**Background**

Builders of small model aircraft and hobby robots need a micro servo: a position-controlled rotary actuator that drops into a panel, takes its command from a radio receiver and moves a control surface through a wire pushrod. The servo comes with its horn and plug lead fitted.

The maker is a hobby-drive firm with a toolroom, plastics moulding, light assembly and electronics test. Its suppliers cover turned, stamped, sintered, cast and machined parts, gears, small motors, sensors, circuit boards, fasteners and wiring.

**Goals**

- Stall torque 0.18 N·m and working torque 0.06 N·m, on 4.8 V.
- A working pushrod force of 5.4 N (0.55 kg) at 11.2 mm from the output axis.
- Free speed 600°/s on 4.8 V.
- Commanded travel 180°. If control is lost, the output must stop within 20° beyond either end and bear the stall torque there.
- Mass 9 g, without the lead.

**Constraints**

- Volume: 1,000,000 a year.
- The body passes through a panel cut-out of 23.5 × 12.5 mm. Two 2 mm screws, 28.4 mm apart, hold it, with washers or with grommets of 3.8 mm neck.
- At most 22 mm deep below the panel's mounting face and 15 mm high above it, horn included.
- Output: the 21-tooth, 4.8 mm micro servo spline with a central 2 mm screw, so that other horns fit. Pushrods are 0.8 mm wire.
- Users press horns on by hand. A 20 N push along the axis must not load the position sensor.
- Supply 4.8 to 6 V; at most 3.5 W at stall on 4.8 V. A 6 V supply must not overload the drive.
- Connection to three 0.64 mm square pins at 2.54 mm pitch; standard 50 Hz servo pulses, neutral at 1.5 ms.
- Intermittent duty outdoors, in humid air and coarse dust. No immersion.

---

### What the pushrod does to the output

At stall the pushrod pulls with 0.18 N·m / 11.2 mm = 16 N, and at the working load with 5.4 N. It pulls sideways, 30.8 mm above the base of the case, higher than any bearing can sit. The output must therefore resist tilting as well as turning. (All heights below count from the base.)

The cut-out sets the body at 22.8 × 11.9 mm, which leaves 0.35 mm at each end and 0.3 mm at each side. The gear room inside is 10.2 mm wide, and that limits every wheel.

### Filling a narrow box

| Choice | Taken | Alternative | Why it loses |
|---|---|---|---|
| Motor, 10 × 8 × 12 mm | Upright, opposite the output | Lying across | 12 + 2 × 0.85 mm of wall = 13.7 mm, over the 12.5 mm cut-out |
| Reduction, 253:1 | Four stages, with their wheels on two axes 5.8 mm apart | Three stages | 6.3:1 each means 9:57 teeth of module 0.176 on the same axes; the last teeth carry 36 N instead of 42 N at under half the size, nearly twice the root stress |
| Output's lower support | A bearing bridge inside the gear | The sensor's 1.2 mm shaft | The last mesh alone puts 45 × 4.1 / 11.6 = 16 N on the sensor's bush |
| Output gear | Glass-filled nylon | Sintered steel | About 0.28 cm³: 0.4 g becomes 2 g in a 9 g servo |
| Case | Three parts, with the gear deck in the middle one | Two parts and a loose deck plate | One more joint between the gear axes and the case |

The sensor sits on the output axis and reads the horn's angle directly. Its shaft also carries the second gear, so the wheels need no third axis.

### Torque and speed through four stages

The stages are 9:47, 9:43, 9:29 and 7:22, together 253:1. Through its bridge the motor stalls at 0.72 A and gives 1.1 mN·m. At 90% a stage, 1.1 × 253 × 0.66 = 0.18 N·m. Free speed is 25,500 / 253 = 101 rpm, or 605°/s. The controller holds the mean current to its 4.8 V value, so 6 V gives no more torque.

Modules grow from 0.2 to 0.39 and faces from 0.7 to 4.25 mm as the load rises. The first gear is plain nylon, which is kind to the brass motor pinion. The other three are glass-filled.

### Holding the last mesh upright

At stall the last mesh pushes with 180 / 4.29 / cos 22.5° = 45 N. The output gear runs in two plain bearings:

- **Upper:** a 5.0 mm journal in the top cover, 1.0 mm long.
- **Lower:** a 3.2 mm hub in the bridge, 2.2 mm long. The bridge's boss rises into the wheel's ring groove, level with the teeth.

Their centres are 4.8 mm apart. With both loads in their worst directions the lower takes 45 × 4.1 / 4.8 + 16 × 4.0 / 4.8 = 52 N, or 7.4 MPa. The upper takes 45 × 0.7 / 4.8 + 16 × 8.8 / 4.8 = 36 N, or 7 MPa.

Play of 0.1 mm in each bearing tilts the gear 0.1 / 4.8 = 1.2°. With the give of the plastic I estimate 3° at stall. Straight teeth would then carry on one end, so the third pinion is crowned over its top 3.3 mm, each flank falling away by 0.18 mm. Journals and bores are held to ±0.04 mm.

### Pin, sensor, thrust and stops

The first and third gears run on a 1 × 14 mm pin held at both ends. Its upper seat takes about 30 N, 3.25 mm above the middle of the last mesh, so the pin bends with up to 30 × 3.25 / 0.098 = 1,000 MPa. That calls for hardened steel.

The output gear grips the sensor's shaft only over its last 1.2 mm and clears it below. The bore is 0.3 mm deeper than the shaft, so a push on the horn goes through the hub and the second gear into a half ring on the deck. The hub bears on 1.7 mm²: 20 / 1.7 = 12 MPa.

A lug on the gear meets two shoulders in the top cover 10° beyond each end of travel. At stall it bears with 180 / 3.8 / 1.51 mm² = 31 MPa.

### Pieces at a million a year

| Piece | Material | Process |
|---|---|---|
| Top cover, bearing bridge | PA6, black | Injection moulding |
| Middle case, bottom cover | PA12, black | Injection moulding |
| Horn, first gear | PA6, white | Injection moulding |
| Second, third and output gear | PA6-GF30 | Injection moulding |
| Control board | FR4 | Etched, placed and reflowed |
| Gear pin | 100Cr6 | Bought dowel |
| Motor, brass pinion, potentiometer | – | Bought |
| Four case screws 1.2 × 20, horn screw 2 × 5 | Steel | Bought, thread-forming |
| Lead with three-way plug | PVC, copper, PBT-GF30 | Bought crimped |

At this volume moulding pays for its tools and makes wheel, pinion and thrust boss in one shot. It asks for 0.5° of draft on the case, even walls (0.85 mm in the lower case parts) and coring in the thick wheels. Gates lie in shallow wells under the wheels, clear of the running faces. The walls between the screw holes and the room are only about 0.45 mm thick, and nylon flows into them more easily than ABS.

The middle case and the bottom cover hold 1.45 cm³ of plastic. In PA6, at 1.14 g/cm³, they would bring the servo to 9.1 g; PA12, at 1.02 g/cm³, saves 1.45 × 0.12 = 0.17 g and leaves the walls as thick. PA12 is the softer of the two when dry, so the top cover and the bridge, which carry the last mesh and the stops, are PA6. In humid air PA6 swells about 0.5% more, which shifts the top cover's screw holes by 0.05 mm at each end, as much as the case screws have to spare, so the holes' moulding tolerance must be worked out together with it.

### Wires in the base

The board lies under the potentiometer, whose legs are soldered straight into it. Two 0.7 mm wires run to the motor. The lead, 165 mm long, leaves through a notch in the output end, where a tongue of the middle case squeezes its 1.1 mm cores into 0.85 mm.

### Assembly and service

1. Push the gear pin into the deck of the middle case, then the motor, with its pinion already pressed on, and the potentiometer in from below, on crush ribs.
2. Fit and solder the board with its lead; close the bottom cover.
3. Drop on the first, second and third gears, greased.
4. In the upturned top cover, lay the output gear and press in the bridge, which shuts it in.
5. Turn the sensor's flat to face the key and lower the cover, rocking the spline until the teeth mesh.
6. Drive four screws from below; fit the horn and its screw.

The same four screws open the servo for a change of gears; for the output gear the bridge must also be pulled out. The motor, sensor and board are soldered together and come out as one.

### Check against the brief

Two things hold up the release of the model below. It still has the old motor, so a faster one must be chosen or the buyer must accept a lower speed; and the output gear and the gaps round it need the changes named under the table.

| Target | Verdict |
|---|---|
| Stall 0.18 N·m, working 0.06 N·m, 5.4 N at 11.2 mm | Stall missed in humid air by my estimate: the output gear's teeth need the change named below. To be tested: motor and ratio give 0.18 N·m only if each stage keeps 90%; life is also open |
| 600°/s | Missed: 605°/s before train friction, so no margin, and four greased stages will take more than the 5°/s left. The motor needs a faster winding, by as much as the train's measured drag asks, and the controller must then limit its stall current on 4.8 V too; if that can't keep both 0.18 N·m and 3.5 W, would the buyer accept slightly under 600°/s? |
| Travel 180°, stop within 20° | Travel and stops at 10° met. The lug's 31 MPa at stall torque is under the 40 MPa or so at which damp PA6 yields, but tilt cuts the contact: that and a blow at full speed to be tested |
| 9 g | To be tested: bought parts take 5.1 g, and I estimate about 4 − 0.17 = 3.8 g for mouldings and board with PA12 in the lower case parts, so it ends at 8.9 g, to be confirmed by weighing the first shots |
| Cut-out, screws | Met: 22.8 × 11.9 mm; keyholes 3.8 mm, 28.4 mm apart. The lead's cores are thicker than the 0.7 mm of play along the cut-out, so that end goes in first, tilted |
| 22 mm below, 15 mm above | Met: 19.5 and 12.95 mm |
| Spline, wire, plug | Met: 21 teeth on 4.8 mm with a 2 mm screw, 1 mm horn holes for 0.8 mm wire, 2.54 mm plug for 0.64 mm pins. The horn is 0.04 mm tight on the spline; pressing it on by hand is to be tried |
| 20 N push | To be tested: a 0.3 mm gap keeps thrust off the end of the sensor's shaft, but the key grips the flat 0.02 mm tight and can drag on it |
| 3.5 W; 6 V supply | To be tested: 4.8 × (0.72 + 0.005 for the controller) = 3.48 W, so a winding 1% low in resistance takes up the margin; the current limit on 6 V, and with the faster winding on 4.8 V, is also open |
| Servo pulses | To be tested with the firmware |
| Dust, humidity | To be tested: partly stepped seams, no seals; the motor's heating in intermittent duty is to be measured too |
| 1,000,000 a year | The process suits it: case parts, bridge, horn and the four plastic gears are moulded; mould cavities and assembly time are still to be worked out |

These weak spots stay open:

- The last stage has no reserve in humid air. With tilt and crown I estimate about 130 MPa at the wheel's tooth root at stall, and damp PA6-GF30 breaks at about 115 MPa. The output gear needs a stronger glass-filled nylon or a less tilted mesh; then the first shots need stall and life tests. A horn forced by hand can strip the teeth, which the instructions must warn of.
- At stall the tilted wheel keeps an estimated 0.1 mm or less from the stops and the bridge. At the loose end of their tolerances the bearings have 0.08 mm more play, which takes another 4.68 × 0.08 / 4.8 = 0.08 mm at the wheel's tip, so the gaps must grow or the tolerances shrink.
- In the horn's inner hole, 6.2 mm out, the stall pull rises to 180 / 6.2 = 29 N and tilts the gear further. That hole is for light loads and must be marked so, or left out.
- The plastic pinions' rims are 0.3 to 0.55 mm thick, thinner than their teeth are deep; their root stress has yet to be calculated with that.
- The plain bearings and gears leave an estimated 2.7° of free play at the horn. Does that suit the buyer?
- The second gear still puts an estimated 6 to 7 N on the sensor's bush at stall, for which its supplier must give a rating.

design.py (build123d, millimetres) builds the pieces and their assembly, and ends with product, the parts list, where each made piece names the folder of its shop programs. Its other words: bodies: what moves as one, the first standing still; joins: how the copies of a body hold; joints: a tree, each at 0 in the pose drawn; stops: copies that meet at the end of a range; couples: gears, screws, belts and cables; cables: drawn only; order: each copy with the way it comes from, and how far; show: about six seconds of the product at work; stands: false if it is held, hung or bolted down; mounted: what a wall, door or bench holds; yearly: how many are made in a year; spec: the ratings, loads, sizes and flows of such a product; drives: what moves each axis; tools: tool points with their payload; tolerances: datums, sizes and fits that matter, by piece. Part 1 of 2:

FILE: design.py
"""9 g micro servo: a three-part moulded case, a four-stage spur train, a can motor, a potentiometer and a control board."""

from math import acos, cos, degrees, pi, radians, sin, tan

from build123d import *


# Case. Heights count from the base; the length lies along Y, with the output toward +Y.
CASE_W, CASE_L, CORNER_R = 11.9, 22.8, 1.0
TOP_W, TOP_L = 11.7, 22.6  # the case narrows upward by its draft
LOWER_SEAM, UPPER_SEAM, DECK = 5.6, 16.2, 23.0
DRAFT, EDGE_R, BLEND_R, SEAM_BREAK = 0.5, 0.3, 0.12, 0.1
INSIDE_R = 0.25
WALL, FLOOR, CEILING = 0.85, 0.9, 21.9
FIT = 0.05  # a side, between the case parts
LIP_T, LIP_H = 0.4, 0.5  # stepped lip of the lower seam
GEAR_DECK_UNDER, GEAR_DECK = 14.5, 15.3  # sunk below the upper seam, for wide teeth
GEAR_ROOM_W, GEAR_ROOM_L = 10.2, 20.9
RIM_T, RIM_GAP = 0.6, 4.8  # a rim locates the top cover, and is open beside the first and the second wheel
SLACK = 0.15  # between the motor or the board and what backs it, so that the seams always close
CRUSH, CRUSH_R, CRUSH_L = 0.1, 0.35, 2.4  # ribs that the motor and the potentiometer flatten
NOTCH_R, NOTCH_H = 1.15, 0.55

# Mounting tabs, for a 23.5 x 12.5 servo cut-out. Each keyhole takes a grommet or a washer on a 2 mm screw.
TAB_SPAN, TAB_UNDER, TAB_T = 32.2, 19.5, 1.6
GUSSET_W, GUSSET_TIP = 1.3, 21.6
KEYHOLE_D, KEYHOLE_PITCH, KEYHOLE_SLOT, KEYHOLE_R = 3.8, 28.4, 2.5, 0.2

# Deck and turret.
OUTPUT_Y, PIN_Y = 5.3, -0.5
MOTOR_Y = -6.0
PANEL_W, PANEL_L, PANEL_Y, PANEL_R, PANEL_DEPTH = 8.9, 6.6, -7.1, 1.0, 0.25
DIMPLE_D, DIMPLE_Y, DIMPLE_DEPTH = 1.3, -5.5, 0.12
TURRET, BIG_LOBE_R, SMALL_LOBE_R = 26.9, 5.6, 2.75
TURRET_WALL = 0.7
TURRET_CEILING = TURRET - TURRET_WALL
BOSS_D, BOSS_H = 2.2, 0.35
COLLAR_D, COLLAR_H = 6.4, 0.4  # lengthens the output bearing

# Case screws, thread-forming.
SCREW_X, SCREW_Y = 4.65, 10.15
SCREW_D, SCREW_L, SCREW_PITCH, SCREW_HEAD_D, SCREW_HEAD_H = 1.2, 20.0, 0.4, 2.0, 0.5
SCREW_CLEAR, SCREW_PILOT, PILOT_DEPTH, SCREW_BOSS_R, THREAD_BOSS_R = 1.3, 0.95, 5.0, 1.1, 1.25

# Gear train, 253:1, greased. Each toothing is (teeth, module, pressure angle, profile shift, tip diameter, root diameter)
# The second, the third and the output wheel have long tips, so that the teeth stay in mesh when the load takes up the play of the bores.
MOTOR_PINION, FIRST_WHEEL = (9, 0.2, 20, 0.35, 2.32, 1.44), (47, 0.2, 20, -0.81, 9.42, 8.56)
FIRST_PINION, SECOND_WHEEL = (9, 0.22, 20, 0.55, 2.6, 1.66), (43, 0.22, 20, -0.17, 9.88, 8.9)
SECOND_PINION, THIRD_WHEEL = (9, 0.3, 22.5, 0.6, 3.56, 2.32), (29, 0.3, 22.5, -0.25, 9.22, 7.94)
THIRD_PINION, OUTPUT_WHEEL = (7, 0.39, 22.5, 0.45, 3.74, 2.14), (22, 0.39, 22.5, -0.05, 9.36, 7.72)
THINNING = 0.05  # in modules
# The pushrod tilts the output gear in its bearings, so the third pinion is crowned toward its free end, which keeps the load mid-face.
# Over this length each flank and the tip fall away by so much, as a parabola
CROWN_L, CROWN_FLANK, CROWN_TIP = 3.3, 0.18, 0.26
RUNNING, JOURNAL_PLAY = 0.05, 0.1  # on the diameter: a moulded bore on steel, and the moulded journal in its moulded bore
JOURNAL_BAND = [-0.04, 0.04]  # on the diameter of the output's journals and their bores
CENTRING = 0.02  # on the diameter of the motor's nose and the potentiometer's bush
END_FLOAT, WHEEL_GAP, LEAD_IN, MOUTH = 0.15, 0.3, 0.3, 0.1
# Each gear stands on the smooth thrust boss of the one below it, and the lowest two on the deck
FIRST_FACE, SECOND_FACE, THIRD_FACE, OUTPUT_FACE, THRUST_BOSS_H = 0.7, 1.4, 2.1, 4.25, 0.1
OVERHANG = 0.15  # of the third pinion over the output wheel, whose teeth thus pass under the stops even when it tilts
FIRST_Z = GEAR_DECK + 0.2
SECOND_Z = FIRST_Z + FIRST_FACE + WHEEL_GAP
THIRD_Z = SECOND_Z + SECOND_FACE + WHEEL_GAP
OUTPUT_Z = THIRD_Z + THIRD_FACE + WHEEL_GAP
THIRD_TOP = OUTPUT_Z + OUTPUT_FACE + OVERHANG + THRUST_BOSS_H
# Gates lie in wells under the wheels, clear of every running face
GATE_WELL_D, GATE_WELL_DEPTH, GATES = 0.8, 0.1, 3
FIRST_GATE_R, SECOND_GATE_R, THIRD_GATE_R, OUTPUT_GATE_R = 1.8, 1.25, 1.35, 3.35
PINION_H, PINION_BORE = 1.6, 0.98  # pressed on flush with the end of the motor's shaft
PIN_D, PIN_L, PIN_Z, PIN_BOSS_R = 1.0, 14.0, 12.7, 1.3

# Output: the 4.8 mm, 21-tooth micro servo spline.
SPLINE_TEETH, SPLINE_D, SPLINE_ROOT, SPLINE_L, SPLINE_TIGHT = 21, 4.8, 4.35, 2.7, 0.04
JOURNAL_D, SHOULDER_D = 5.0, 5.6
BEARING_D = JOURNAL_D + JOURNAL_PLAY
CORING_INNER_R, CORING_OUTER_R, WEB, RIM = 1.6, 2.8, 1.0, 1.5  # the hub inside the coring is the lower journal
# The controller keeps within the travel; the stops lie an overrun beyond each end, and bear 31 MPa at the stall torque
TRAVEL, OVERRUN, LUG_ANGLE, STOP_ANGLE = 180, 10, 30, 35

# Lower bearing of the output, greased: a bridge in the top cover lies between the second and the output wheel,
# and its boss rises into the output gear's coring, where it holds the hub level with the teeth
BRIDGE_T, BRIDGE_FRONT, BRIDGE_BACK, BRIDGE_BOSS_R, BRIDGE_BOSS_H = 1.9, 1.85, 10.0, 2.6, 3.1
BRIDGE_TOP = OUTPUT_Z - WHEEL_GAP
BRIDGE_Z = BRIDGE_TOP - BRIDGE_T
LOWER_BEARING_D = 2 * CORING_INNER_R + JOURNAL_PLAY
BRIDGE_TIGHT, BRIDGE_LEAD_IN, TIP_GAP = 0.03, 0.2, 0.2  # the press and the room round the gears' tips are a side
BRIDGE_LEG_D, BRIDGE_LEG_X, BRIDGE_LEG_PITCH = 0.7, 4.65, 6.0
BRIDGE_LEDGE_X, BRIDGE_RIB_T, BRIDGE_RIB_H = 4.5, 0.6, 1.2  # its seat in the top cover

# Horn. Neutral is square to the case, along +X.
HORN_ANGLE, HORN_Z, HUB_D, HUB_H = -19, 27.55, 7.2, 4.25
REACH, ARM_T, ARM_ROOT_W, ARM_TIP_W = 11.2, 2.0, 5.9, 4.5  # the reach ends at the outer hole
ARM_HOLE_D, ARM_HOLES, ARM_HOLE_PITCH = 1.0, 3, 2.5
ARM_BLEND_R, HORN_EDGE_R, SEAT_D, SEAT_DEPTH = 1.5, 0.25, 4.7, 0.7
HORN_SCREW_FLANGE_D, HORN_SCREW_FLANGE_T, HORN_SCREW_HEAD_D, HORN_SCREW_HEAD_H = 4.3, 0.35, 3.75, 1.35
HORN_SCREW_D, HORN_SCREW_L, HORN_SCREW_PITCH, HORN_SCREW_PILOT = 2.0, 5.0, 0.6, 1.7
HORN_SCREW_Z = HORN_Z + HUB_H - SEAT_DEPTH

# Can motor, M10 size
MOTOR_D, MOTOR_FLATS, MOTOR_L, MOTOR_CAP_L = 10.0, 8.0, 12.0, 1.5
MOTOR_NOSE_D, MOTOR_NOSE_H, MOTOR_TAIL_D, MOTOR_TAIL_H = 4.0, 0.6, 3.5, 0.7
MOTOR_SHAFT_D, MOTOR_SHAFT_L, MOTOR_LUG_X, MOTOR_LUG_L, MOTOR_RIB_X = 1.0, 2.4, 3.5, 1.2, 2.0
PINION_Z = GEAR_DECK_UNDER + MOTOR_SHAFT_L - PINION_H

# Potentiometer
POT_D, POT_H, POT_SEAT_H, POT_BUSH_D, POT_BUSH_H = 9.0, 4.0, 3.0, 3.0, 0.75
POT_SHAFT_D, POT_SHAFT_L, POT_FLAT, POT_FLAT_L, KEY_TIGHT = 1.2, 10.0, 0.95, 2.6, 0.02
KEY_L, KEY_RAMP, KEY_RELIEF_D, SHAFT_END_GAP = 1.2, 0.6, 1.5, 0.3
KEY_BORE_DEPTH = GEAR_DECK_UNDER + POT_SHAFT_L + SHAFT_END_GAP - OUTPUT_Z
POT_PEG_D, POT_PEG_Y, POT_SEAT_D, POT_SEAT_WALL, POT_SEAT_TIE_Y = 1.2, 3.5, POT_D + 2 * FIT, 0.7, 2.0
POT_LEG_D, POT_LEG_PITCH, POT_LEG_Y, POT_LEG_L = 0.6, 2.0, 2.6, 4.7

# Control board, wires and lead
BOARD_W, BOARD_FRONT, BOARD_BACK, BOARD_T, BOARD_R, BOARD_Z = 9.7, -1.85, 9.0, 0.8, 0.5, 6.4
WIRE_ROW_Y, WIRE_PITCH, WIRE_HOLE, POT_HOLE = -0.3, 1.6, 0.7, 0.8
LEAD_HOLES = [(k * WIRE_PITCH, WIRE_ROW_Y) for k in (-1, 0, 1)]
MOTOR_HOLES = [(k * WIRE_PITCH, WIRE_ROW_Y) for k in (-2, 2)]
POT_HOLES = [(k * POT_LEG_PITCH, OUTPUT_Y + POT_LEG_Y) for k in (-1, 0, 1)]
RIB_T, RIB_X, RIB_YS, LEDGE = 0.7, 4.1, (-1.3, 7.4), 1.4
CORE_D, MOTOR_WIRE_D, EXIT_W, EXIT_Z, EXIT_H = 1.1, 0.7, 4.5, 2.5, 0.85
# JR servo plug: three sockets at 2.54 mm pitch for 0.64 mm square pins
PLUG_L, PLUG_W, PLUG_T, PLUG_PITCH = 14.0, 7.8, 2.6, 2.54

ON_BASE = (Align.CENTER, Align.CENTER, Align.MIN)
HANGING = (Align.CENTER, Align.CENTER, Align.MAX)


def polar(r, angle):
    return r * cos(radians(angle)), r * sin(radians(angle))


def drafted(plan, start, end, end_r=0):
    """The plan at height start, drawn to height end and narrowing by the draft; end_r rounds the far edges."""
    with BuildPart() as prism:
        extrude(plan.moved(Pos(0, 0, start)), end - start, dir=(0, 0, 1))
        walls = prism.faces().filter_by(lambda face: abs(face.normal_at().Z) < 0.5)
        draft(walls, Plane((0, 0, start), z_dir=(0, 0, end - start)), DRAFT)
        if end_r:
            fillet(prism.edges().group_by(Axis.Z)[-1 if end > start else 0], end_r)
    return prism.part


def box_plan(width, length, radius, *places):
    with BuildSketch() as plan:
        with Locations(*places or [(0, 0)]):
            if radius:
                RectangleRounded(width, length, radius)
            else:
                Rectangle(width, length)
    return plan.sketch


def corners_plan(radius):
    """The four corners of the case, each rounded about its screw."""
    side = 6.0
    with BuildSketch() as plan:
        with GridLocations(2 * (SCREW_X - radius) + side, 2 * (SCREW_Y - radius) + side, 2, 2):
            RectangleRounded(side, side, radius)
    return plan.sketch


def room_plan(width, length, boss_r):
    """The inside of the case, between its walls and its screw bosses."""
    with BuildSketch() as plan:
        Rectangle(width, length)
        add(corners_plan(boss_r), mode=Mode.SUBTRACT)
    return plan.sketch


def turret_plan(inset):
    with BuildSketch() as plan:
        with Locations(Location((0, OUTPUT_Y, 0), -90)):
            Circle(BIG_LOBE_R - inset)
        with Locations(Location((0, PIN_Y, 0), 90)):
            Circle(SMALL_LOBE_R - inset)
        fillet(plan.vertices(), 0.15 + inset / 2)
    return plan.sketch


def sector_plan(inner, outer, start, end):
    with BuildSketch() as plan:
        with BuildLine():
            outside = CenterArc((0, 0), outer, start, end - start)
            inside = CenterArc((0, 0), inner, start, end - start)
            Line(inside @ 0, outside @ 0)
            Line(inside @ 1, outside @ 1)
        make_face()
    return plan.sketch


def tip_radius(toothing):
    return toothing[4] / 2


def root_radius(toothing):
    return toothing[5] / 2


def gear_plan(toothing):
    """Involute spur teeth with fully rounded roots, the first on +X; under the base circle the flanks are radial."""
    teeth, module, pressure_angle, shift, _, _ = toothing
    pressure, pitch = radians(pressure_angle), 360 / teeth
    base, root, tip = module * teeth / 2 * cos(pressure), root_radius(toothing), tip_radius(toothing)

    def roll(r):
        return acos(min(1, base / r))

    def half(r):
        return degrees((pi / 2 + 2 * shift * tan(pressure) - THINNING) / teeth + tan(pressure) - pressure - tan(roll(r)) + roll(r))

    # At the heel the root's arc runs into the flank without a corner.
    heel = root
    for _ in range(12):
        gap = radians(pitch / 2 - half(heel))
        heel = (root + heel * sin(gap) * tan((pi / 2 - gap - roll(heel)) / 2)) / cos(gap)
    foot = base if base > heel + 0.1 * module else heel
    # A pinion's flank curves too unevenly for one arc.
    flank = [[foot + part * (tip - foot) for part in arc] for arc in (((0, 0.1, 0.3), (0.3, 0.6, 1)) if teeth < 12 else ((0, 0.4, 1),))]

    with BuildSketch() as plan:
        with BuildLine():
            for middle in (k * pitch for k in range(teeth)):
                for side in (-1, 1):
                    for radii in flank:
                        ThreePointArc(*(polar(r, middle + side * half(r)) for r in radii))
                    if foot > heel:
                        Line(polar(heel, middle + side * half(heel)), polar(foot, middle + side * half(foot)))
                CenterArc((0, 0), tip, middle - half(tip), 2 * half(tip))
                ThreePointArc(polar(heel, middle + half(heel)), polar(root, middle + pitch / 2), polar(heel, middle + pitch - half(heel)))
        make_face()
    return plan.sketch


def spline_plan(play):
    pitch = 360 / SPLINE_TEETH
    tooth = [(SPLINE_ROOT, -0.4), (SPLINE_D, -0.12), (SPLINE_D, 0.12), (SPLINE_ROOT, 0.4)]
    with BuildSketch() as plan:
        Polygon(*(polar((d + play) / 2, (k + part) * pitch) for k in range(SPLINE_TEETH) for d, part in tooth), align=None)
    return plan.sketch


def mouth(d, size, at, way=1):
    """The cone that chamfers the mouth of a hole; way is 1 where the hole runs upward from it."""
    return Solid.make_cone(d / 2 + size, d / 2 - 0.1, size + 0.1, Plane(at, z_dir=(0, 0, way)))


def crush_rib(x, y):
    """Hangs from the gear deck, with a cone to lead in."""
    with BuildPart() as rib:
        with Locations((x, y, GEAR_DECK_UNDER)):
            Cylinder(CRUSH_R, CRUSH_L, align=HANGING)
        with Locations((x, y, GEAR_DECK_UNDER - CRUSH_L)):
            Cone(CRUSH_R / 3, CRUSH_R, 2 * LEAD_IN, align=HANGING)
    return rib.part


def turret_foot():
    """The blend between the turret and the deck."""
    with BuildPart() as foot:
        add(drafted(turret_plan(-BLEND_R), DECK - 2 * EDGE_R, DECK + BLEND_R))
        chamfer(foot.edges().group_by(Axis.Z)[-1], 1.2 * BLEND_R)
    return foot.part


def make_top_cover():
    tab_top, tip, end = TAB_UNDER + TAB_T, TAB_SPAN / 2, TOP_L / 2
    with BuildPart() as cover:
        # Deck and tabs, with the slope of the gussets.
        add(drafted(box_plan(TOP_W, TAB_SPAN, 0), TAB_UNDER, DECK + 1))
        with BuildSketch(Plane.YZ):
            Polygon((-tip, TAB_UNDER - 1), (tip, TAB_UNDER - 1), (tip, GUSSET_TIP), (end, DECK), (-end, DECK), (-tip, GUSSET_TIP), align=None)
        extrude(amount=TOP_W, both=True, mode=Mode.INTERSECT)
        fillet(cover.edges().filter_by(lambda e: e.center().Z > TAB_UNDER + 0.1 and (abs(e.center().X) > 1 or abs(e.center().Y) > end + 1)), EDGE_R)
        add(drafted(box_plan(TOP_W, TOP_L, CORNER_R), TAB_UNDER, UPPER_SEAM))
        chamfer(cover.edges().group_by(Axis.Z)[0], SEAM_BREAK)

        # Screw wells and keyholes.
        with BuildSketch(Plane.XY.offset(tab_top)):
            with GridLocations(1, TAB_SPAN, 1, 2):
                RectangleRounded(TOP_W - 2 * GUSSET_W, TAB_SPAN - TOP_L, 0.15)
        extrude(amount=DECK - tab_top, mode=Mode.SUBTRACT)
        with BuildSketch(Plane.XY.offset(TAB_UNDER)):
            with GridLocations(1, KEYHOLE_PITCH, 1, 2):
                Circle(KEYHOLE_D / 2)
            with GridLocations(1, TAB_SPAN, 1, 2):
                Rectangle(KEYHOLE_SLOT, KEYHOLE_D / 2)
        extrude(amount=TAB_T, mode=Mode.SUBTRACT)
        fillet(cover.edges().filter_by(Axis.Z).filter_by(lambda e: abs(abs(e.center().X) - KEYHOLE_SLOT / 2) < 0.01), KEYHOLE_R)
        fillet(cover.edges().filter_by(lambda e: abs(e.center().Z - tab_top) < 0.01 and abs(e.center().X) < TOP_W / 2 - GUSSET_W - 0.5
                                       and abs(e.center().Y) > end + 0.5), BLEND_R)

        # Label panel and its gate dimple.
        with BuildSketch(Plane.XY.offset(DECK - PANEL_DEPTH)):
            with Locations((0, PANEL_Y)):
                RectangleRounded(PANEL_W, PANEL_L, PANEL_R)
        extrude(amount=1, mode=Mode.SUBTRACT)
        panel = cover.faces().filter_by(Plane.XY).filter_by_position(Axis.Z, DECK - PANEL_DEPTH - 0.01, DECK - 0.01)
        fillet(panel.edges(), 0.8 * PANEL_DEPTH)
        with Locations((0, DIMPLE_Y, DECK - PANEL_DEPTH)):
            Cone(DIMPLE_D / 2 - 2 * DIMPLE_DEPTH, DIMPLE_D / 2, DIMPLE_DEPTH, align=HANGING, mode=Mode.SUBTRACT)

        # Turret, pin boss and bearing collar.
        add(drafted(turret_plan(0), DECK - 2 * EDGE_R, TURRET, EDGE_R))
        add(turret_foot())
        with Locations((0, PIN_Y, TURRET)):
            Cylinder(BOSS_D / 2, BOSS_H, align=ON_BASE)
        fillet(cover.edges().group_by(Axis.Z)[-1], 0.2)
        with Locations((0, OUTPUT_Y, TURRET)):
            Cylinder(COLLAR_D / 2, COLLAR_H, align=ON_BASE)

        # Gear room and output bearing
        add(drafted(room_plan(GEAR_ROOM_W, GEAR_ROOM_L, THREAD_BOSS_R), UPPER_SEAM, CEILING, INSIDE_R), mode=Mode.SUBTRACT)
        add(drafted(turret_plan(TURRET_WALL), CEILING - INSIDE_R, TURRET_CEILING, BLEND_R), mode=Mode.SUBTRACT)
        with Locations((0, OUTPUT_Y, TURRET_CEILING)):
            Cylinder(BEARING_D / 2, 2, align=ON_BASE, mode=Mode.SUBTRACT)
        add(mouth(BEARING_D, MOUTH, (0, OUTPUT_Y, TURRET_CEILING)), mode=Mode.SUBTRACT)

        # Upper seat of the gear pin, and the two shoulders that stop the output's lug
        seat_z, stop_z, stop = THIRD_TOP + END_FLOAT, OUTPUT_Z + OUTPUT_FACE + OVERHANG + END_FLOAT + FIT, (TRAVEL + LUG_ANGLE) / 2 + OVERRUN
        with BuildSketch(Plane.XY.offset(seat_z)):
            with Locations((0, PIN_Y)):
                Circle(SMALL_LOBE_R - TURRET_WALL / 2)
        extrude(amount=TURRET_CEILING - seat_z + 0.1)
        with BuildSketch(Plane.XY.offset(stop_z)):
            with Locations((0, OUTPUT_Y)):
                for start in (90 + stop, 90 - stop - STOP_ANGLE):
                    add(sector_plan(SHOULDER_D / 2 + 0.1, BIG_LOBE_R - TURRET_WALL / 2, start, start + STOP_ANGLE))
        extrude(amount=TURRET_CEILING - stop_z + 0.1)
        with Locations((0, PIN_Y, seat_z)):
            Cylinder(PIN_D / 2, PIN_Z + PIN_L + FIT - seat_z, align=ON_BASE, mode=Mode.SUBTRACT)
        add(mouth(PIN_D, MOUTH, (0, PIN_Y, seat_z)), mode=Mode.SUBTRACT)

        # Seat of the bearing bridge: a ledge over each of its legs, and two ribs that hold it against the screw bosses
        ledge_y = (BRIDGE_LEG_PITCH - BRIDGE_LEG_D) / 2
        for front, back, z in ((BRIDGE_FRONT - BRIDGE_RIB_T, BRIDGE_FRONT, BRIDGE_TOP - BRIDGE_RIB_H),
                               (BRIDGE_FRONT, OUTPUT_Y - ledge_y, BRIDGE_TOP), (OUTPUT_Y + ledge_y, SCREW_Y - SCREW_BOSS_R, BRIDGE_TOP)):
            with Locations((0, (front + back) / 2, z)), GridLocations(2 * BRIDGE_LEDGE_X + WALL, 1, 2, 1):
                Box(WALL, back - front, CEILING - z, align=ON_BASE)

        # Pilot holes of the case screws
        with Locations((0, 0, UPPER_SEAM)), GridLocations(2 * SCREW_X, 2 * SCREW_Y, 2, 2):
            Cylinder(SCREW_PILOT / 2, PILOT_DEPTH, align=ON_BASE, mode=Mode.SUBTRACT)
            Cone(SCREW_CLEAR / 2, SCREW_PILOT / 2, LEAD_IN, align=ON_BASE, mode=Mode.SUBTRACT)
    return cover.part


def lip_plan(play):
    """The lips of the lower seam: along both sides and the motor end, between the screw bosses."""
    with BuildSketch() as plan:
        Rectangle(CASE_W - 2 * (WALL - LIP_T - play), CASE_L - 2 * (WALL - LIP_T - play))
        add(corners_plan(SCREW_BOSS_R + 0.25 - play), mode=Mode.SUBTRACT)
        with Locations((0, CASE_L / 2)):
            Rectangle(CASE_W, 2 * (CASE_L / 2 - SCREW_Y + SCREW_BOSS_R + 0.25 - play), mode=Mode.SUBTRACT)
    return plan.sketch


def make_middle_case():
    ledge_z, seat_z = BOARD_Z + BOARD_T + SLACK, GEAR_DECK_UNDER - POT_SEAT_H
    into_wall, partition_y = CASE_W - 1.5 * WALL, MOTOR_Y + MOTOR_FLATS / 2 + FIT + WALL / 2
    with BuildPart() as case:
        add(drafted(box_plan(CASE_W, CASE_L, CORNER_R), LOWER_SEAM, UPPER_SEAM))

        # Sunk gear deck, with its rim, its thrust pad and the half ring that carries the second gear and the output
        with BuildSketch(Plane.XY.offset(GEAR_DECK)) as well:
            add(room_plan(GEAR_ROOM_W - 2 * (FIT + RIM_T), GEAR_ROOM_L - 2 * (FIT + RIM_T), THREAD_BOSS_R + 2 * FIT))
            with Locations((0, PIN_Y)):
                Rectangle(GEAR_ROOM_W, RIM_GAP)
        extrude(amount=UPPER_SEAM - GEAR_DECK, mode=Mode.SUBTRACT)
        with BuildSketch(Plane.XY.offset(UPPER_SEAM)):
            add(room_plan(GEAR_ROOM_W - 2 * FIT, GEAR_ROOM_L - 2 * FIT, THREAD_BOSS_R + 2 * FIT))
            add(well.sketch_local, mode=Mode.SUBTRACT)
            with Locations((0, OUTPUT_Y)):
                Rectangle(CASE_W, RIM_GAP, mode=Mode.SUBTRACT)
                Rectangle(RIM_GAP, CASE_W, mode=Mode.SUBTRACT)
        extrude(amount=LIP_H)
        chamfer(case.edges().group_by(Axis.Z)[-1], 0.15)
        with Locations((0, PIN_Y, GEAR_DECK)):
            Cylinder(PIN_BOSS_R, FIRST_Z - GEAR_DECK, align=ON_BASE)
        half_ring = sector_plan(POT_BUSH_D / 2 + 0.2, POT_BUSH_D / 2 + 1, -20, 200)
        extrude(half_ring.moved(Pos(0, OUTPUT_Y, GEAR_DECK)), SECOND_Z - GEAR_DECK, dir=(0, 0, 1))

        # Room, rebate, and the partition and ribs that hold the motor's flats
        add(drafted(room_plan(CASE_W - 2 * WALL, CASE_L - 2 * WALL, SCREW_BOSS_R), LOWER_SEAM, GEAR_DECK_UNDER, INSIDE_R), mode=Mode.SUBTRACT)
        extrude(lip_plan(0).moved(Pos(0, 0, LOWER_SEAM)), LIP_H + SLACK, dir=(0, 0, 1), mode=Mode.SUBTRACT)
        add(drafted(box_plan(into_wall, WALL, 0.1, (0, partition_y)), GEAR_DECK_UNDER, ledge_z))
        for x in (-MOTOR_RIB_X, MOTOR_RIB_X):
            add(drafted(box_plan(WALL, WALL, 0.1, (x, MOTOR_Y - MOTOR_FLATS / 2 - FIT - WALL / 2)), GEAR_DECK_UNDER, ledge_z))
            for side in (-1, 1):
                add(crush_rib(x, MOTOR_Y + side * (MOTOR_FLATS / 2 - CRUSH + CRUSH_R)))

        # Seat of the potentiometer, boss of the pin, and the ledges over the board's back corners
        with BuildSketch(Plane.XY.offset(seat_z)):
            with Locations((0, OUTPUT_Y)):
                Circle(POT_D / 2 + POT_SEAT_WALL)
            with Locations((0, POT_SEAT_TIE_Y)):
                Rectangle(into_wall, SCREW_Y - SCREW_BOSS_R / 1.5 - POT_SEAT_TIE_Y, align=(Align.CENTER, Align.MIN))
            with Locations((0, SCREW_Y)):
                Rectangle(2 * (SCREW_X - SCREW_BOSS_R) - 0.4, 2 * (SCREW_Y - BOARD_BACK + LEDGE), mode=Mode.SUBTRACT)
                Rectangle(RIB_T, 2 * WALL + 0.1)
            with Locations((0, PIN_Y)):
                Rectangle(2 * PIN_BOSS_R, 2 * (PIN_Y - partition_y))
        extrude(amount=POT_SEAT_H)
        for side in (-1, 1):
            add(drafted(box_plan(LEDGE, LEDGE, 0.3, (side * SCREW_X, BOARD_BACK - 0.2)), seat_z, ledge_z))
        with Locations((0, OUTPUT_Y, seat_z)):
            Cylinder(POT_SEAT_D / 2, POT_SEAT_H, align=ON_BASE, mode=Mode.SUBTRACT)
        add(mouth(POT_SEAT_D, 0.2, (0, OUTPUT_Y, seat_z)), mode=Mode.SUBTRACT)
        for angle in range(30, 360, 60):
            x, y = polar(POT_D / 2 - CRUSH + CRUSH_R, angle)
            add(crush_rib(x, OUTPUT_Y + y))

        # Holes of the deck
        for d, y in ((MOTOR_NOSE_D + CENTRING, MOTOR_Y), (POT_BUSH_D + CENTRING, OUTPUT_Y), (POT_PEG_D + FIT, OUTPUT_Y + POT_PEG_Y)):
            with Locations((0, y, GEAR_DECK_UNDER)):
                Cylinder(d / 2, GEAR_DECK - GEAR_DECK_UNDER, align=ON_BASE, mode=Mode.SUBTRACT)
            add(mouth(d, 0.1, (0, y, GEAR_DECK_UNDER)), mode=Mode.SUBTRACT)
        with Locations((0, PIN_Y, PIN_Z)):
            Cylinder(PIN_D / 2, FIRST_Z - PIN_Z, align=ON_BASE, mode=Mode.SUBTRACT)
        add(mouth(PIN_D, 0.15, (0, PIN_Y, FIRST_Z), -1), mode=Mode.SUBTRACT)

        # Screw holes, cored from both ends
        half = (UPPER_SEAM - LOWER_SEAM) / 2
        wide = SCREW_CLEAR / 2 + half * tan(radians(DRAFT))
        with Locations((0, 0, LOWER_SEAM + half)), GridLocations(2 * SCREW_X, 2 * SCREW_Y, 2, 2):
            Cone(SCREW_CLEAR / 2, wide, half, align=ON_BASE, mode=Mode.SUBTRACT)
            Cone(wide, SCREW_CLEAR / 2, half, align=HANGING, mode=Mode.SUBTRACT)

        # Tongue that squeezes the lead's insulation by a fifth
        with Locations((0, (CASE_L - WALL) / 2, LOWER_SEAM)):
            Box(EXIT_W - 2 * FIT, WALL, LOWER_SEAM - EXIT_Z - EXIT_H, align=HANGING)
        chamfer(case.edges().group_by(Axis.Z)[0], 0.15)
    return case.part


def make_bottom_cover():
    with BuildPart() as cover:
        add(drafted(box_plan(CASE_W, CASE_L, CORNER_R), LOWER_SEAM, 0, EDGE_R))
        chamfer(cover.edges().group_by(Axis.Z)[-1], SEAM_BREAK)
        extrude(corners_plan(NOTCH_R), NOTCH_H, dir=(0, 0, 1), mode=Mode.SUBTRACT)

        # Lips and room, with a thicker floor over the notches
        room = room_plan(CASE_W - 2 * WALL, CASE_L - 2 * WALL, SCREW_BOSS_R)
        extrude(lip_plan(-FIT).moved(Pos(0, 0, LOWER_SEAM)), LIP_H, dir=(0, 0, 1))
        extrude(room.moved(Pos(0, 0, LOWER_SEAM)), LIP_H, dir=(0, 0, 1), mode=Mode.SUBTRACT)
        add(drafted(room, LOWER_SEAM, FLOOR, INSIDE_R), mode=Mode.SUBTRACT)
        with BuildSketch(Plane.XY.offset(FLOOR)):
            RectangleRounded(CASE_W - WALL, CASE_L - WALL, CORNER_R)
            add(corners_plan(NOTCH_R + 0.7), mode=Mode.INTERSECT)
        extrude(amount=NOTCH_H)

        # Ring behind the motor, and four ribs under the board
        with BuildSketch(Plane.XY.offset(FLOOR)):
            with Locations((0, MOTOR_Y)):
                Circle(MOTOR_TAIL_D / 2 + 0.2 + RIB_T)
                Circle(MOTOR_TAIL_D / 2 + 0.2, mode=Mode.SUBTRACT)
        extrude(amount=GEAR_DECK_UNDER - MOTOR_L - SLACK - FLOOR)
        rib_l = CASE_W / 2 - WALL + LIP_T / 2 - RIB_X
        for side in (-1, 1):
            for y in RIB_YS:
                add(drafted(box_plan(rib_l, RIB_T, 0.1, (side * (RIB_X + rib_l / 2), y)), FLOOR, BOARD_Z - SLACK))
        with BuildSketch(Plane.XY.offset(LOWER_SEAM + LIP_H)):
            Rectangle(CASE_W, CASE_L)
            Rectangle(CASE_W - 2 * (WALL + FIT), CASE_L, mode=Mode.SUBTRACT)
        extrude(amount=LIP_H, mode=Mode.SUBTRACT)

        # Lead notch and screw holes
        with BuildSketch(Plane.XZ.offset(-CASE_L / 2)):
            with Locations((0, EXIT_Z)):
                RectangleRounded(EXIT_W, LOWER_SEAM, 0.4, align=(Align.CENTER, Align.MIN))
        extrude(amount=1.5 * WALL, mode=Mode.SUBTRACT)
        with GridLocations(2 * SCREW_X, 2 * SCREW_Y, 2, 2):
            Cylinder(SCREW_CLEAR / 2, LOWER_SEAM, align=ON_BASE, mode=Mode.SUBTRACT)
    return cover.part


def coring(inner, outer, start, end):
    """A ring groove from height start to its rounded floor at height end."""
    with BuildPart() as groove:
        with BuildSketch(Plane.XY.offset(start)):
            Circle(outer)
            Circle(inner, mode=Mode.SUBTRACT)
        extrude(amount=end - start)
        fillet(groove.edges().group_by(Axis.Z)[-1 if end > start else 0], INSIDE_R)
    return groove.part


def gate_places(radius, count=GATES):
    """The first gate lies on -Y."""
    return [polar(radius, 360 * k / count - 90) for k in range(count)]


def gate_wells(radius, count=GATES):
    with BuildPart() as wells:
        with Locations(*gate_places(radius, count)):
            Cone(GATE_WELL_D / 2, GATE_WELL_D / 2 - GATE_WELL_DEPTH, GATE_WELL_DEPTH, align=ON_BASE)
    return wells.part


def pinion_teeth(toothing, height, lead_in):
    """The upper ends of the teeth are chamfered, so that the wheel slides into mesh."""
    with BuildPart() as pinion:
        Cylinder(tip_radius(toothing) + FIT, height, align=ON_BASE)
        chamfer(pinion.edges().group_by(Axis.Z)[-1], lead_in + FIT)
        extrude(gear_plan(toothing), height, dir=(0, 0, 1), mode=Mode.INTERSECT)
    return pinion.part


def crowned_teeth(toothing, height):
    """The teeth grow thinner and lower toward their upper ends, which also leads the wheel into mesh."""
    teeth, module, pressure_angle, shift, tip, root = toothing
    eased = CROWN_FLANK / module / sin(radians(pressure_angle))
    sections = [gear_plan((teeth, module, pressure_angle, shift - eased * part ** 2, tip - 2 * CROWN_TIP * part ** 2, root))
                .moved(Pos(0, 0, height - CROWN_L * (1 - part))) for part in (0, 0.5, 1)]
    with BuildPart() as pinion:
        extrude(gear_plan(toothing), height - CROWN_L, dir=(0, 0, 1))
        loft(sections)
    return pinion.part


def compound_gear(wheel, pinion, face, height, shaft_d, gate_r, crowned=False):
    """A wheel, its pinion and a thrust boss in one moulding, loose on their shaft; a thick wheel is cored to its web."""
    bore = shaft_d + RUNNING
    with BuildPart() as gear:
        add(crowned_teeth(pinion, height - THRUST_BOSS_H) if crowned else pinion_teeth(pinion, height - THRUST_BOSS_H, 2 * MOUTH))
        Cylinder(root_radius(pinion) - 0.03, height, align=ON_BASE)
        extrude(gear_plan(wheel), face, dir=(0, 0, 1))
        if face > 1.5 * WEB:
            add(coring(tip_radius(pinion) + 0.15, tip_radius(wheel) - RIM, face, face / 2), mode=Mode.SUBTRACT)
        Cylinder(bore / 2, height, align=ON_BASE, mode=Mode.SUBTRACT)
        add(mouth(bore, MOUTH, (0, 0, 0)), mode=Mode.SUBTRACT)
        add(gate_wells(gate_r), mode=Mode.SUBTRACT)
    return gear.part


def make_first_gear():
    return compound_gear(FIRST_WHEEL, FIRST_PINION, FIRST_FACE, THIRD_Z - FIRST_Z, PIN_D, FIRST_GATE_R)


def make_second_gear():
    return compound_gear(SECOND_WHEEL, SECOND_PINION, SECOND_FACE, OUTPUT_Z - SECOND_Z, POT_SHAFT_D, SECOND_GATE_R)


def make_third_gear():
    return compound_gear(THIRD_WHEEL, THIRD_PINION, THIRD_FACE, THIRD_TOP - THIRD_Z, PIN_D, THIRD_GATE_R, crowned=True)


def make_motor_pinion():
    with BuildPart() as pinion:
        add(pinion_teeth(MOTOR_PINION, PINION_H, MOUTH))
        Cylinder(PINION_BORE / 2, PINION_H, align=ON_BASE, mode=Mode.SUBTRACT)
        add(mouth(PINION_BORE, MOUTH, (0, 0, 0)), mode=Mode.SUBTRACT)
    return pinion.part


def make_output_gear():
    """Its hub stands on the second gear, so that a push on the horn goes into the deck and not into the potentiometer."""
    shoulder, spline_z = TURRET_CEILING - END_FLOAT - OUTPUT_Z, HORN_Z - OUTPUT_Z
    top, key_x = spline_z + SPLINE_L, POT_FLAT - POT_SHAFT_D / 2 - KEY_TIGHT
    ramp_z = KEY_BORE_DEPTH - SHAFT_END_GAP - KEY_L - KEY_RAMP
    with BuildPart() as gear:
        # Spline, journal, thrust shoulder and wheel; the stop lug fills teeth that never come into mesh.
        with Locations((0, 0, spline_z)):
            Cylinder(SPLINE_D / 2 + 0.05, SPLINE_L, align=ON_BASE)
        chamfer(gear.edges().group_by(Axis.Z)[-1], LEAD_IN + 0.1)
        extrude(spline_plan(0), top, dir=(0, 0, 1), mode=Mode.INTERSECT)
        Cylinder(JOURNAL_D / 2, spline_z, align=ON_BASE)
        chamfer(gear.edges().filter_by(GeomType.CIRCLE).filter_by(lambda e: abs(e.radius - JOURNAL_D / 2) < 0.001).sort_by(Axis.Z)[-1], MOUTH / 2)
        Cylinder(SHOULDER_D / 2, shoulder, align=ON_BASE)
        extrude(gear_plan(OUTPUT_WHEEL), OUTPUT_FACE, dir=(0, 0, 1))
        lug = sector_plan(JOURNAL_D / 2, tip_radius(OUTPUT_WHEEL), 90 - LUG_ANGLE / 2, 90 + LUG_ANGLE / 2)
        extrude(lug, shoulder, dir=(0, 0, 1))

        # Cored from below, to even walls; one gate, opposite the lug.
        add(coring(CORING_INNER_R, CORING_OUTER_R, 0, OUTPUT_FACE - WEB), mode=Mode.SUBTRACT)
        chamfer(gear.edges().filter_by(GeomType.CIRCLE).filter_by(lambda e: abs(e.radius - CORING_INNER_R) < 0.001).sort_by(Axis.Z)[0], BRIDGE_LEAD_IN)
        add(gate_wells(OUTPUT_GATE_R, 1), mode=Mode.SUBTRACT)

        # The bore is deeper than the potentiometer's shaft, and clears it up to a short key at its end, so that the bearings take the side load.
        # A ramp turns the shaft's flat into line with the key.
        Cylinder(POT_SHAFT_D / 2, KEY_BORE_DEPTH, align=ON_BASE, mode=Mode.SUBTRACT)
        Cylinder(KEY_RELIEF_D / 2, ramp_z, align=ON_BASE, mode=Mode.SUBTRACT)
        with Locations((0, 0, ramp_z)):
            Cone(KEY_RELIEF_D / 2, POT_SHAFT_D / 2, KEY_RAMP, align=ON_BASE, mode=Mode.SUBTRACT)
        with BuildSketch(Plane.XZ):
            outside = KEY_RELIEF_D / 2 + FIT
            Polygon((outside, ramp_z), (outside, KEY_BORE_DEPTH), (key_x, KEY_BORE_DEPTH), (key_x, ramp_z + KEY_RAMP), align=None)
        extrude(amount=outside, both=True)
        add(mouth(KEY_RELIEF_D, MOUTH, (0, 0, 0)), mode=Mode.SUBTRACT)

        # Pilot of the horn screw.
        with Locations((0, 0, top)):
            Cylinder(HORN_SCREW_PILOT / 2, top + OUTPUT_Z - HORN_SCREW_Z + HORN_SCREW_L + 0.6, align=HANGING, mode=Mode.SUBTRACT)
        add(mouth(HORN_SCREW_PILOT, LEAD_IN, (0, 0, top), -1), mode=Mode.SUBTRACT)
    return gear.part


def make_bearing_bridge():
    """The output gear's lower bearing. The cover's walls and screw bosses take its side load."""
    front, top, foot = BRIDGE_FRONT - BRIDGE_TIGHT, BRIDGE_TOP + BRIDGE_BOSS_H, UPPER_SEAM + LIP_H + SLACK
    pinion_r = tip_radius(SECOND_PINION) + TIP_GAP
    with BuildPart() as bridge:
        # The plate follows the draft of the gear room.
        add(drafted(room_plan(GEAR_ROOM_W + 2 * BRIDGE_TIGHT, GEAR_ROOM_L, THREAD_BOSS_R - BRIDGE_TIGHT), UPPER_SEAM, BRIDGE_TOP))
        with Locations((0, (front + BRIDGE_BACK) / 2, BRIDGE_Z)):
            Box(CASE_W, BRIDGE_BACK - front, BRIDGE_T, align=ON_BASE, mode=Mode.INTERSECT)
        chamfer(bridge.edges().group_by(Axis.Z)[-1], BRIDGE_LEAD_IN)

        # Boss and bearing bore.
        with Locations((0, OUTPUT_Y, BRIDGE_TOP)):
            Cylinder(BRIDGE_BOSS_R, BRIDGE_BOSS_H, align=ON_BASE)
        fillet(bridge.edges(Select.LAST).filter_by(GeomType.CIRCLE).sort_by(Axis.Z)[0], INSIDE_R)
        with Locations((0, OUTPUT_Y, top)):
            Hole(LOWER_BEARING_D / 2)
        add(mouth(LOWER_BEARING_D, LEAD_IN, (0, OUTPUT_Y, top), -1), mode=Mode.SUBTRACT)

        # Room for the second pinion and the third wheel; the bearing closes to a full ring above them.
        with Locations((0, OUTPUT_Y, OUTPUT_Z)):
            Cylinder(pinion_r, OUTPUT_Z - BRIDGE_Z, align=HANGING, mode=Mode.SUBTRACT)
        add(mouth(LOWER_BEARING_D, pinion_r - LOWER_BEARING_D / 2, (0, OUTPUT_Y, OUTPUT_Z)), mode=Mode.SUBTRACT)
        with Locations((0, PIN_Y, OUTPUT_Z)):
            Cylinder(tip_radius(THIRD_WHEEL) + TIP_GAP, OUTPUT_Z - BRIDGE_Z, align=HANGING, mode=Mode.SUBTRACT)

        # Four legs end just over the rim of the middle case, which backs the bridge.
        with Locations((0, OUTPUT_Y, BRIDGE_Z)), GridLocations(2 * BRIDGE_LEG_X, BRIDGE_LEG_PITCH, 2, 2):
            Cylinder(BRIDGE_LEG_D / 2, BRIDGE_Z - foot, align=HANGING)
    return bridge.part


def make_horn():
    with BuildPart() as horn:
        with BuildSketch(Plane.XY.offset(HUB_H - ARM_T)) as arm:
            with BuildLine():
                for side in (-1, 1):
                    Line((0, side * ARM_ROOT_W / 2), (REACH, side * ARM_TIP_W / 2))
                TangentArc((REACH, -ARM_TIP_W / 2), (REACH, ARM_TIP_W / 2), tangent=(REACH, (ARM_ROOT_W - ARM_TIP_W) / 2))
                Line((0, -ARM_ROOT_W / 2), (0, ARM_ROOT_W / 2))
            make_face()
            Circle(HUB_D / 2)
            fillet(arm.vertices().filter_by_position(Axis.X, 0, HUB_D / 2), ARM_BLEND_R)
        extrude(amount=ARM_T)
        fillet(horn.edges().group_by(Axis.Z)[-1], HORN_EDGE_R)
        with Locations((0, 0, HUB_H - ARM_T)):
            Cone(HUB_D / 2 - 0.05, HUB_D / 2, HUB_H - ARM_T, align=HANGING)
        fillet(horn.edges().group_by(Axis.Z)[0], HORN_EDGE_R)

        # Screw seat and pushrod holes.
        with Locations((0, 0, HUB_H)):
            CounterBoreHole(HORN_SCREW_D / 2 + 0.1, SEAT_D / 2, SEAT_DEPTH)
            with Locations(*((REACH - k * ARM_HOLE_PITCH, 0) for k in range(ARM_HOLES))):
                Hole(ARM_HOLE_D / 2)

        # Splined socket, a push fit
        extrude(spline_plan(-SPLINE_TIGHT), SPLINE_L, dir=(0, 0, 1), mode=Mode.SUBTRACT)
        add(mouth(SPLINE_ROOT, LEAD_IN + 0.05, (0, 0, 0)), mode=Mode.SUBTRACT)
    return horn.part


def cross_recess(span, depth, top):
    with BuildPart() as recess:
        with Locations((0, 0, top)):
            Cone(0.12 * span, span / 2, depth, align=HANGING)
        with BuildSketch():
            Rectangle(span + 1, 0.22 * span)
            Rectangle(0.22 * span, span + 1)
            Rectangle(0.42 * span, 0.42 * span, rotation=45)
        extrude(amount=top, both=True, mode=Mode.INTERSECT)
    return recess.part


def make_horn_screw():
    r, head_r, flange_r = HORN_SCREW_D / 2, HORN_SCREW_HEAD_D / 2, HORN_SCREW_FLANGE_D / 2
    with BuildPart() as screw:
        with BuildSketch(Plane.XZ):
            with BuildLine():
                side = Polyline((0, HORN_SCREW_HEAD_H), (0, -HORN_SCREW_L), (0.6 * r, -HORN_SCREW_L), (r, 0.6 - HORN_SCREW_L), (r, 0),
                                (flange_r, 0), (flange_r, HORN_SCREW_FLANGE_T), (head_r, HORN_SCREW_FLANGE_T))
                crown = RadiusArc(side @ 1, (0.55 * head_r, HORN_SCREW_HEAD_H), -1.05)
                Line(crown @ 1, side @ 0)
            make_face()
        revolve(axis=Axis.Z)
        add(cross_recess(2.4, 1.2, HORN_SCREW_HEAD_H), mode=Mode.SUBTRACT)
    return screw.part

def make_case_screw():
    with BuildPart() as screw:
        Cylinder(SCREW_D / 2, SCREW_L, align=HANGING)
        chamfer(screw.edges().group_by(Axis.Z)[0], 0.25)
        Cylinder(SCREW_HEAD_D / 2, SCREW_HEAD_H, align=ON_BASE)
        fillet(screw.edges().group_by(Axis.Z)[-1], 0.25)
        add(cross_recess(1.3, 0.5, SCREW_HEAD_H), mode=Mode.SUBTRACT)
    return screw.part


def make_gear_pin():
    with BuildPart() as pin:
        Cylinder(PIN_D / 2, PIN_L, align=ON_BASE)
        chamfer(pin.edges().filter_by(GeomType.CIRCLE), 0.1)
    return pin.part


def make_motor():
    """Can, magnets and brush cap; the front face lies on z = 0."""
    with BuildPart() as motor:
        for inset, length in ((0, MOTOR_L - MOTOR_CAP_L), (0.1, MOTOR_L)):
            with BuildSketch():
                Circle(MOTOR_D / 2 - inset)
                Rectangle(MOTOR_D + 1, MOTOR_FLATS - 2 * inset, mode=Mode.INTERSECT)
            extrude(amount=-length)
        fillet(motor.edges().group_by(Axis.Z)[-1], 0.4)
        Cylinder(MOTOR_NOSE_D / 2, MOTOR_NOSE_H, align=ON_BASE)
        chamfer(motor.edges().group_by(Axis.Z)[-1], 0.2)
        with Locations((0, 0, -MOTOR_L)):
            Cylinder(MOTOR_TAIL_D / 2, MOTOR_TAIL_H, align=HANGING)
            with GridLocations(2 * MOTOR_LUG_X, 1, 2, 1):
                Box(1, 0.2, MOTOR_LUG_L, align=HANGING)
        with Locations((0, 0, -0.5)):
            Cylinder(3.3, MOTOR_L - MOTOR_CAP_L, align=HANGING, mode=Mode.SUBTRACT)
        Hole(MOTOR_SHAFT_D / 2 + 0.01)
    return motor.part


def make_motor_rotor():
    """Shaft, three-pole armature and commutator."""
    with BuildPart() as rotor:
        with Locations((0, 0, MOTOR_SHAFT_L)):
            Cylinder(MOTOR_SHAFT_D / 2, MOTOR_SHAFT_L + MOTOR_L + 0.5, align=HANGING)
        chamfer(rotor.edges().group_by(Axis.Z)[-1], 0.1)
        with Locations((0, 0, -0.55)):
            Cylinder(0.9, MOTOR_L - MOTOR_CAP_L - 0.1, align=HANGING)
        with BuildSketch(Plane.XY.offset(-1.5)):
            Circle(3.1)
            with PolarLocations(2.6, 3):
                Rectangle(2, 0.8, mode=Mode.SUBTRACT)
        extrude(amount=-6.5)
    return rotor.part


def make_potentiometer():
    """Body with bush, peg and three legs, whose shoulders stand on the board; the front face lies on z = 0."""
    with BuildPart() as pot:
        Cylinder(POT_D / 2, POT_H, align=HANGING)
        chamfer(pot.edges().filter_by(GeomType.CIRCLE), 0.2)
        Cylinder(POT_BUSH_D / 2, POT_BUSH_H, align=ON_BASE)
        with Locations((0, POT_PEG_Y)):
            Cylinder(POT_PEG_D / 2, POT_BUSH_H, align=ON_BASE)
        chamfer(pot.edges().group_by(Axis.Z)[-1], 0.15)
        with Locations((0, POT_LEG_Y, -POT_H)), GridLocations(POT_LEG_PITCH, 1, 3, 1):
            Cylinder(POT_LEG_D / 2, POT_LEG_L, align=HANGING)
            Box(2 * POT_LEG_D, POT_LEG_D + 0.05, GEAR_DECK_UNDER - POT_H - BOARD_Z - BOARD_T, align=HANGING)
        with Locations((0, 0, -1.5)):
            Cylinder(3.7, 1.3, align=HANGING, mode=Mode.SUBTRACT)
        Hole(POT_SHAFT_D / 2 + 0.01)
    return pot.part


def make_potentiometer_shaft():
    """Hardened shaft with its flat, and the wiper's carrier."""
    with BuildPart() as shaft:
        with Locations((0, 0, POT_SHAFT_L)):
            Cylinder(POT_SHAFT_D / 2, POT_SHAFT_L + POT_H, align=HANGING)
        with Locations((POT_FLAT - POT_SHAFT_D / 2 + 0.5, 0, POT_SHAFT_L)):
            Box(1, 2, POT_FLAT_L, align=HANGING, mode=Mode.SUBTRACT)
        chamfer(shaft.edges().group_by(Axis.Z)[-1], 0.15)
        with Locations((0, 0, -1.53)):
            Cylinder(3.3, 1.24, align=HANGING)
    return shaft.part


def make_control_board():
    with BuildPart() as board:
        with BuildSketch():
            with Locations((0, (BOARD_FRONT + BOARD_BACK) / 2)):
                RectangleRounded(BOARD_W, BOARD_BACK - BOARD_FRONT, BOARD_R)
            with Locations(*LEAD_HOLES, *MOTOR_HOLES):
                Circle(WIRE_HOLE / 2, mode=Mode.SUBTRACT)
            with Locations(*POT_HOLES):
                Circle(POT_HOLE / 2, mode=Mode.SUBTRACT)
        extrude(amount=BOARD_T)
    return board.part


def make_plug():
    """The lead enters at x = 0; two chamfered edges key it to the receiver."""
    with BuildPart() as plug:
        with Locations((PLUG_L / 2, 0)):
            Box(PLUG_L, PLUG_W, PLUG_T, align=ON_BASE)
        chamfer(plug.edges().filter_by(Axis.X).group_by(Axis.Z)[0], 0.6)
        with GridLocations(1, PLUG_PITCH, 1, 3):
            with Locations((0, 0, PLUG_T / 2)):
                Box(3, 1.6, 1.6, mode=Mode.SUBTRACT)
            with Locations((PLUG_L, 0, PLUG_T / 2)):
                Box(12, 0.8, 0.8, mode=Mode.SUBTRACT)
            with Locations((0.6 * PLUG_L, 0, PLUG_T)):
                Box(3, 1.4, 0.4, align=HANGING, mode=Mode.SUBTRACT)
    return plug.part


def meshed(angle, toothing, other, toward):
    """The angle at which the other gear, lying in the direction toward, meshes with this one."""
    return toward + 180 + (180 - (angle - toward) * toothing[0]) / other[0]


THIRD_ANGLE = meshed(HORN_ANGLE, OUTPUT_WHEEL, THIRD_PINION, -90)
SECOND_ANGLE = meshed(THIRD_ANGLE, THIRD_WHEEL, SECOND_PINION, 90)
FIRST_ANGLE = meshed(SECOND_ANGLE, SECOND_WHEEL, FIRST_PINION, -90)
MOTOR_ANGLE = meshed(FIRST_ANGLE, FIRST_WHEEL, MOTOR_PINION, -90)

# The lead, 165 mm long, leaves the notch and lies coiled behind the case, with its plug alongside
LEAD_Z, LEAD_TURN_R, COIL_R, COIL_TOP, COIL_EIGHTHS = EXIT_Z + EXIT_H / 2, 4.5, 7.0, 3.7, 22
PLUG_AT, PLUG_HEADING = Vector(-10.2, 14.5, PLUG_T / 2), -90


def lead_way():
    """Places and headings along the middle core, from the notch to the plug."""
    start = Vector(0, CASE_L / 2 + 0.5, LEAD_Z)
    way = [(start + Vector(-LEAD_TURN_R, 0) + Vector(*polar(LEAD_TURN_R, turn)), 90 + turn) for turn in (0, 45, 90)]
    centre = Vector(PLUG_AT.X - COIL_R, start.Y + LEAD_TURN_R + COIL_R)
    for k in range(COIL_EIGHTHS + 1):
        heading, z = 180 - 45 * k, COIL_TOP - (COIL_TOP - CORE_D / 2) * k / COIL_EIGHTHS
        way.append((centre + Vector(*polar(COIL_R, heading + 90), z), heading))
    return way


def lead_core(side):
    """One core, from its hole in the board to its socket in the plug."""
    x, y = LEAD_HOLES[side + 1]
    points = [((x, y, BOARD_Z + BOARD_T / 2), (0, 0, -1)), ((x, y, BOARD_Z), (0, 0, -1)), ((x, y + BOARD_Z - LEAD_Z, LEAD_Z), (0, 1, 0)),
              ((side * CORE_D, CASE_L / 2 - 2, LEAD_Z), (0, 1, 0))]
    points += [(at + Vector(*polar(side * CORE_D, heading - 90)), (*polar(1, heading), 0)) for at, heading in lead_way()]
    points += [(PLUG_AT + Vector(-side * PLUG_PITCH, -depth), (0, -1, 0)) for depth in (0, 1.5)]
    return [["case", list(at), list(direction)] for at, direction in points]


def motor_wire(side):
    """From a lug of the motor to its hole in the board."""
    x, y = MOTOR_HOLES[side > 0]
    z, bend = GEAR_DECK_UNDER - MOTOR_L - MOTOR_LUG_L + 0.5, 3.0
    return [["case", [side * MOTOR_LUG_X, MOTOR_Y + 0.1, z], [0, 1, 0]], ["case", [side * MOTOR_LUG_X, y - bend, z], [0, 1, 0]],
            ["case", [x, y, z + bend], [0, 0, 1]], ["case", [x, y, BOARD_Z + BOARD_T / 2], [0, 0, 1]]]


if __name__ == "__main__":
    case_screw = make_case_screw()
    assembly = Compound(children=[
        Location((0, 0, 0)) * make_middle_case(),  # Middle case-1
        Location((0, 0, 0)) * make_top_cover(),  # Top cover-1
        Location((0, 0, 0)) * make_bottom_cover(),  # Bottom cover-1
        *[Location((x, y, NOTCH_H), (180, 0, 0)) * case_screw for x in (-SCREW_X, SCREW_X) for y in (-SCREW_Y, SCREW_Y)],  # Case screw
        Location((0, PIN_Y, PIN_Z)) * make_gear_pin(),  # Gear pin-1
        Location((0, MOTOR_Y, GEAR_DECK_UNDER)) * make_motor(),  # Motor-1
        Location((0, MOTOR_Y, GEAR_DECK_UNDER), MOTOR_ANGLE) * make_motor_rotor(),  # Motor rotor-1
        Location((0, MOTOR_Y, PINION_Z), MOTOR_ANGLE) * make_motor_pinion(),  # Motor pinion-1
        Location((0, PIN_Y, FIRST_Z), FIRST_ANGLE) * make_first_gear(),  # First gear-1
        Location((0, OUTPUT_Y, SECOND_Z), SECOND_ANGLE) * make_second_gear(),  # Second gear-1
        Location((0, PIN_Y, THIRD_Z), THIRD_ANGLE) * make_third_gear(),  # Third gear-1
        Location((0, OUTPUT_Y, OUTPUT_Z), HORN_ANGLE) * make_output_gear(),  # Output gear-1
        Location((0, 0, 0)) * make_bearing_bridge(),  # Bearing bridge-1
        Location((0, OUTPUT_Y, GEAR_DECK_UNDER)) * make_potentiometer(),  # Potentiometer-1
        Location((0, OUTPUT_Y, GEAR_DECK_UNDER), HORN_ANGLE) * make_potentiometer_shaft(),  # Potentiometer shaft-1
        Location((0, 0, BOARD_Z)) * make_control_board(),  # Control board-1
        Location((0, OUTPUT_Y, HORN_Z), HORN_ANGLE) * make_horn(),  # Horn-1
        Location((0, OUTPUT_Y, HORN_SCREW_Z), HORN_ANGLE) * make_horn_screw(),  # Horn screw-1
        Location((PLUG_AT.X, PLUG_AT.Y, 0), PLUG_HEADING) * make_plug(),  # Plug-1
    ])

UP, DOWN = [0, 0, 1], [0, 0, -1]
MOTOR = "brushed DC motor M10, 10 x 8 x 12, 1 mm shaft, 4.8 V, 6.4 Ohm, 0.75 A and 1.15 mNm at stall, 25500 rpm"
POTENTIOMETER = "servo potentiometer 9 mm, 5 kOhm linear, 220 degrees, flatted 1.2 mm shaft of hardened stainless steel"
LOW_END, HIGH_END = -TRAVEL / 2 - HORN_ANGLE, TRAVEL / 2 - HORN_ANGLE
PUSHROD_AT = [polar(REACH, HORN_ANGLE)[0], OUTPUT_Y + polar(REACH, HORN_ANGLE)[1], HORN_Z + HUB_H - ARM_T / 2]

product = {
    "name": "9 g micro servo",
    "yearly": 1000000,
    "pieces": {
        # Such a case is often ABS, which doesn't fill the walls round these screws: black nylon
        "Top cover": {"folder": "top_cover", "material": "PA6", "finish": "black plastic"},
        # The two lower parts are PA12, which is lighter: in PA6 they would bring the servo over 9 g
        "Middle case": {"folder": "middle_case", "material": "PA12", "finish": "black plastic"},
        "Bottom cover": {"folder": "bottom_cover", "material": "PA12", "finish": "black plastic"},
        "Bearing bridge": {"folder": "bearing_bridge", "material": "PA6", "finish": "black plastic"},
        "Horn": {"folder": "horn", "material": "PA6", "finish": "white plastic"},
        "Output gear": {"folder": "output_gear", "material": "PA6-GF30", "finish": "white plastic"},
        "Third gear": {"folder": "third_gear", "material": "PA6-GF30", "finish": "white plastic"},
        "Second gear": {"folder": "second_gear", "material": "PA6-GF30", "finish": "white plastic"},
        "First gear": {"folder": "first_gear", "material": "PA6", "finish": "white plastic"},
        "Control board": {"folder": "control_board", "material": "FR4", "finish": "green plastic"},
        "Gear pin": {"bought": "hardened dowel pin 1 x 14", "finish": "steel", "material": "bearing steel 100Cr6", "grams": 0.1},
        "Motor": {"bought": MOTOR, "finish": "zinc steel", "material": "steel", "grams": 2.4},
        "Motor rotor": {"bought": MOTOR, "finish": "steel", "material": "steel", "grams": 1.1},
        "Motor pinion": {"bought": "brass motor pinion, module 0.2, 9 teeth, 0.98 bore for a 1 mm shaft", "finish": "brass", "material": "brass", "grams": 0.03},
        "Potentiometer": {"bought": POTENTIOMETER, "finish": "black plastic", "material": "PBT-GF30", "grams": 0.4},
        "Potentiometer shaft": {"bought": POTENTIOMETER, "finish": "steel", "material": "stainless steel 420", "grams": 0.2},
        "Case screw": {"bought": "thread-forming micro screw for plastics, cross pan head, 1.2 x 20", "finish": "nickel", "material": "steel", "grams": 0.16,
                       "threads": [{"male": True, "d": SCREW_D, "pitch": -SCREW_PITCH, "from": [0, 0, 6 - SCREW_L], "to": [0, 0, -SCREW_L]}]},
        "Horn screw": {"bought": "thread-forming screw for plastics, cross flange head, 2 x 5", "finish": "blackened steel", "material": "steel", "grams": 0.2,
                       "threads": [{"male": True, "d": HORN_SCREW_D, "pitch": -HORN_SCREW_PITCH, "from": [0, 0, 0], "to": [0, 0, -HORN_SCREW_L]}]},
        # Bought crimped to its three-core lead, which stands under cables
        "Plug": {"bought": "JR servo plug, 3 crimped sockets, 2.54 pitch, 3 A", "finish": "black plastic", "material": "PBT-GF30", "grams": 0.35},
    },
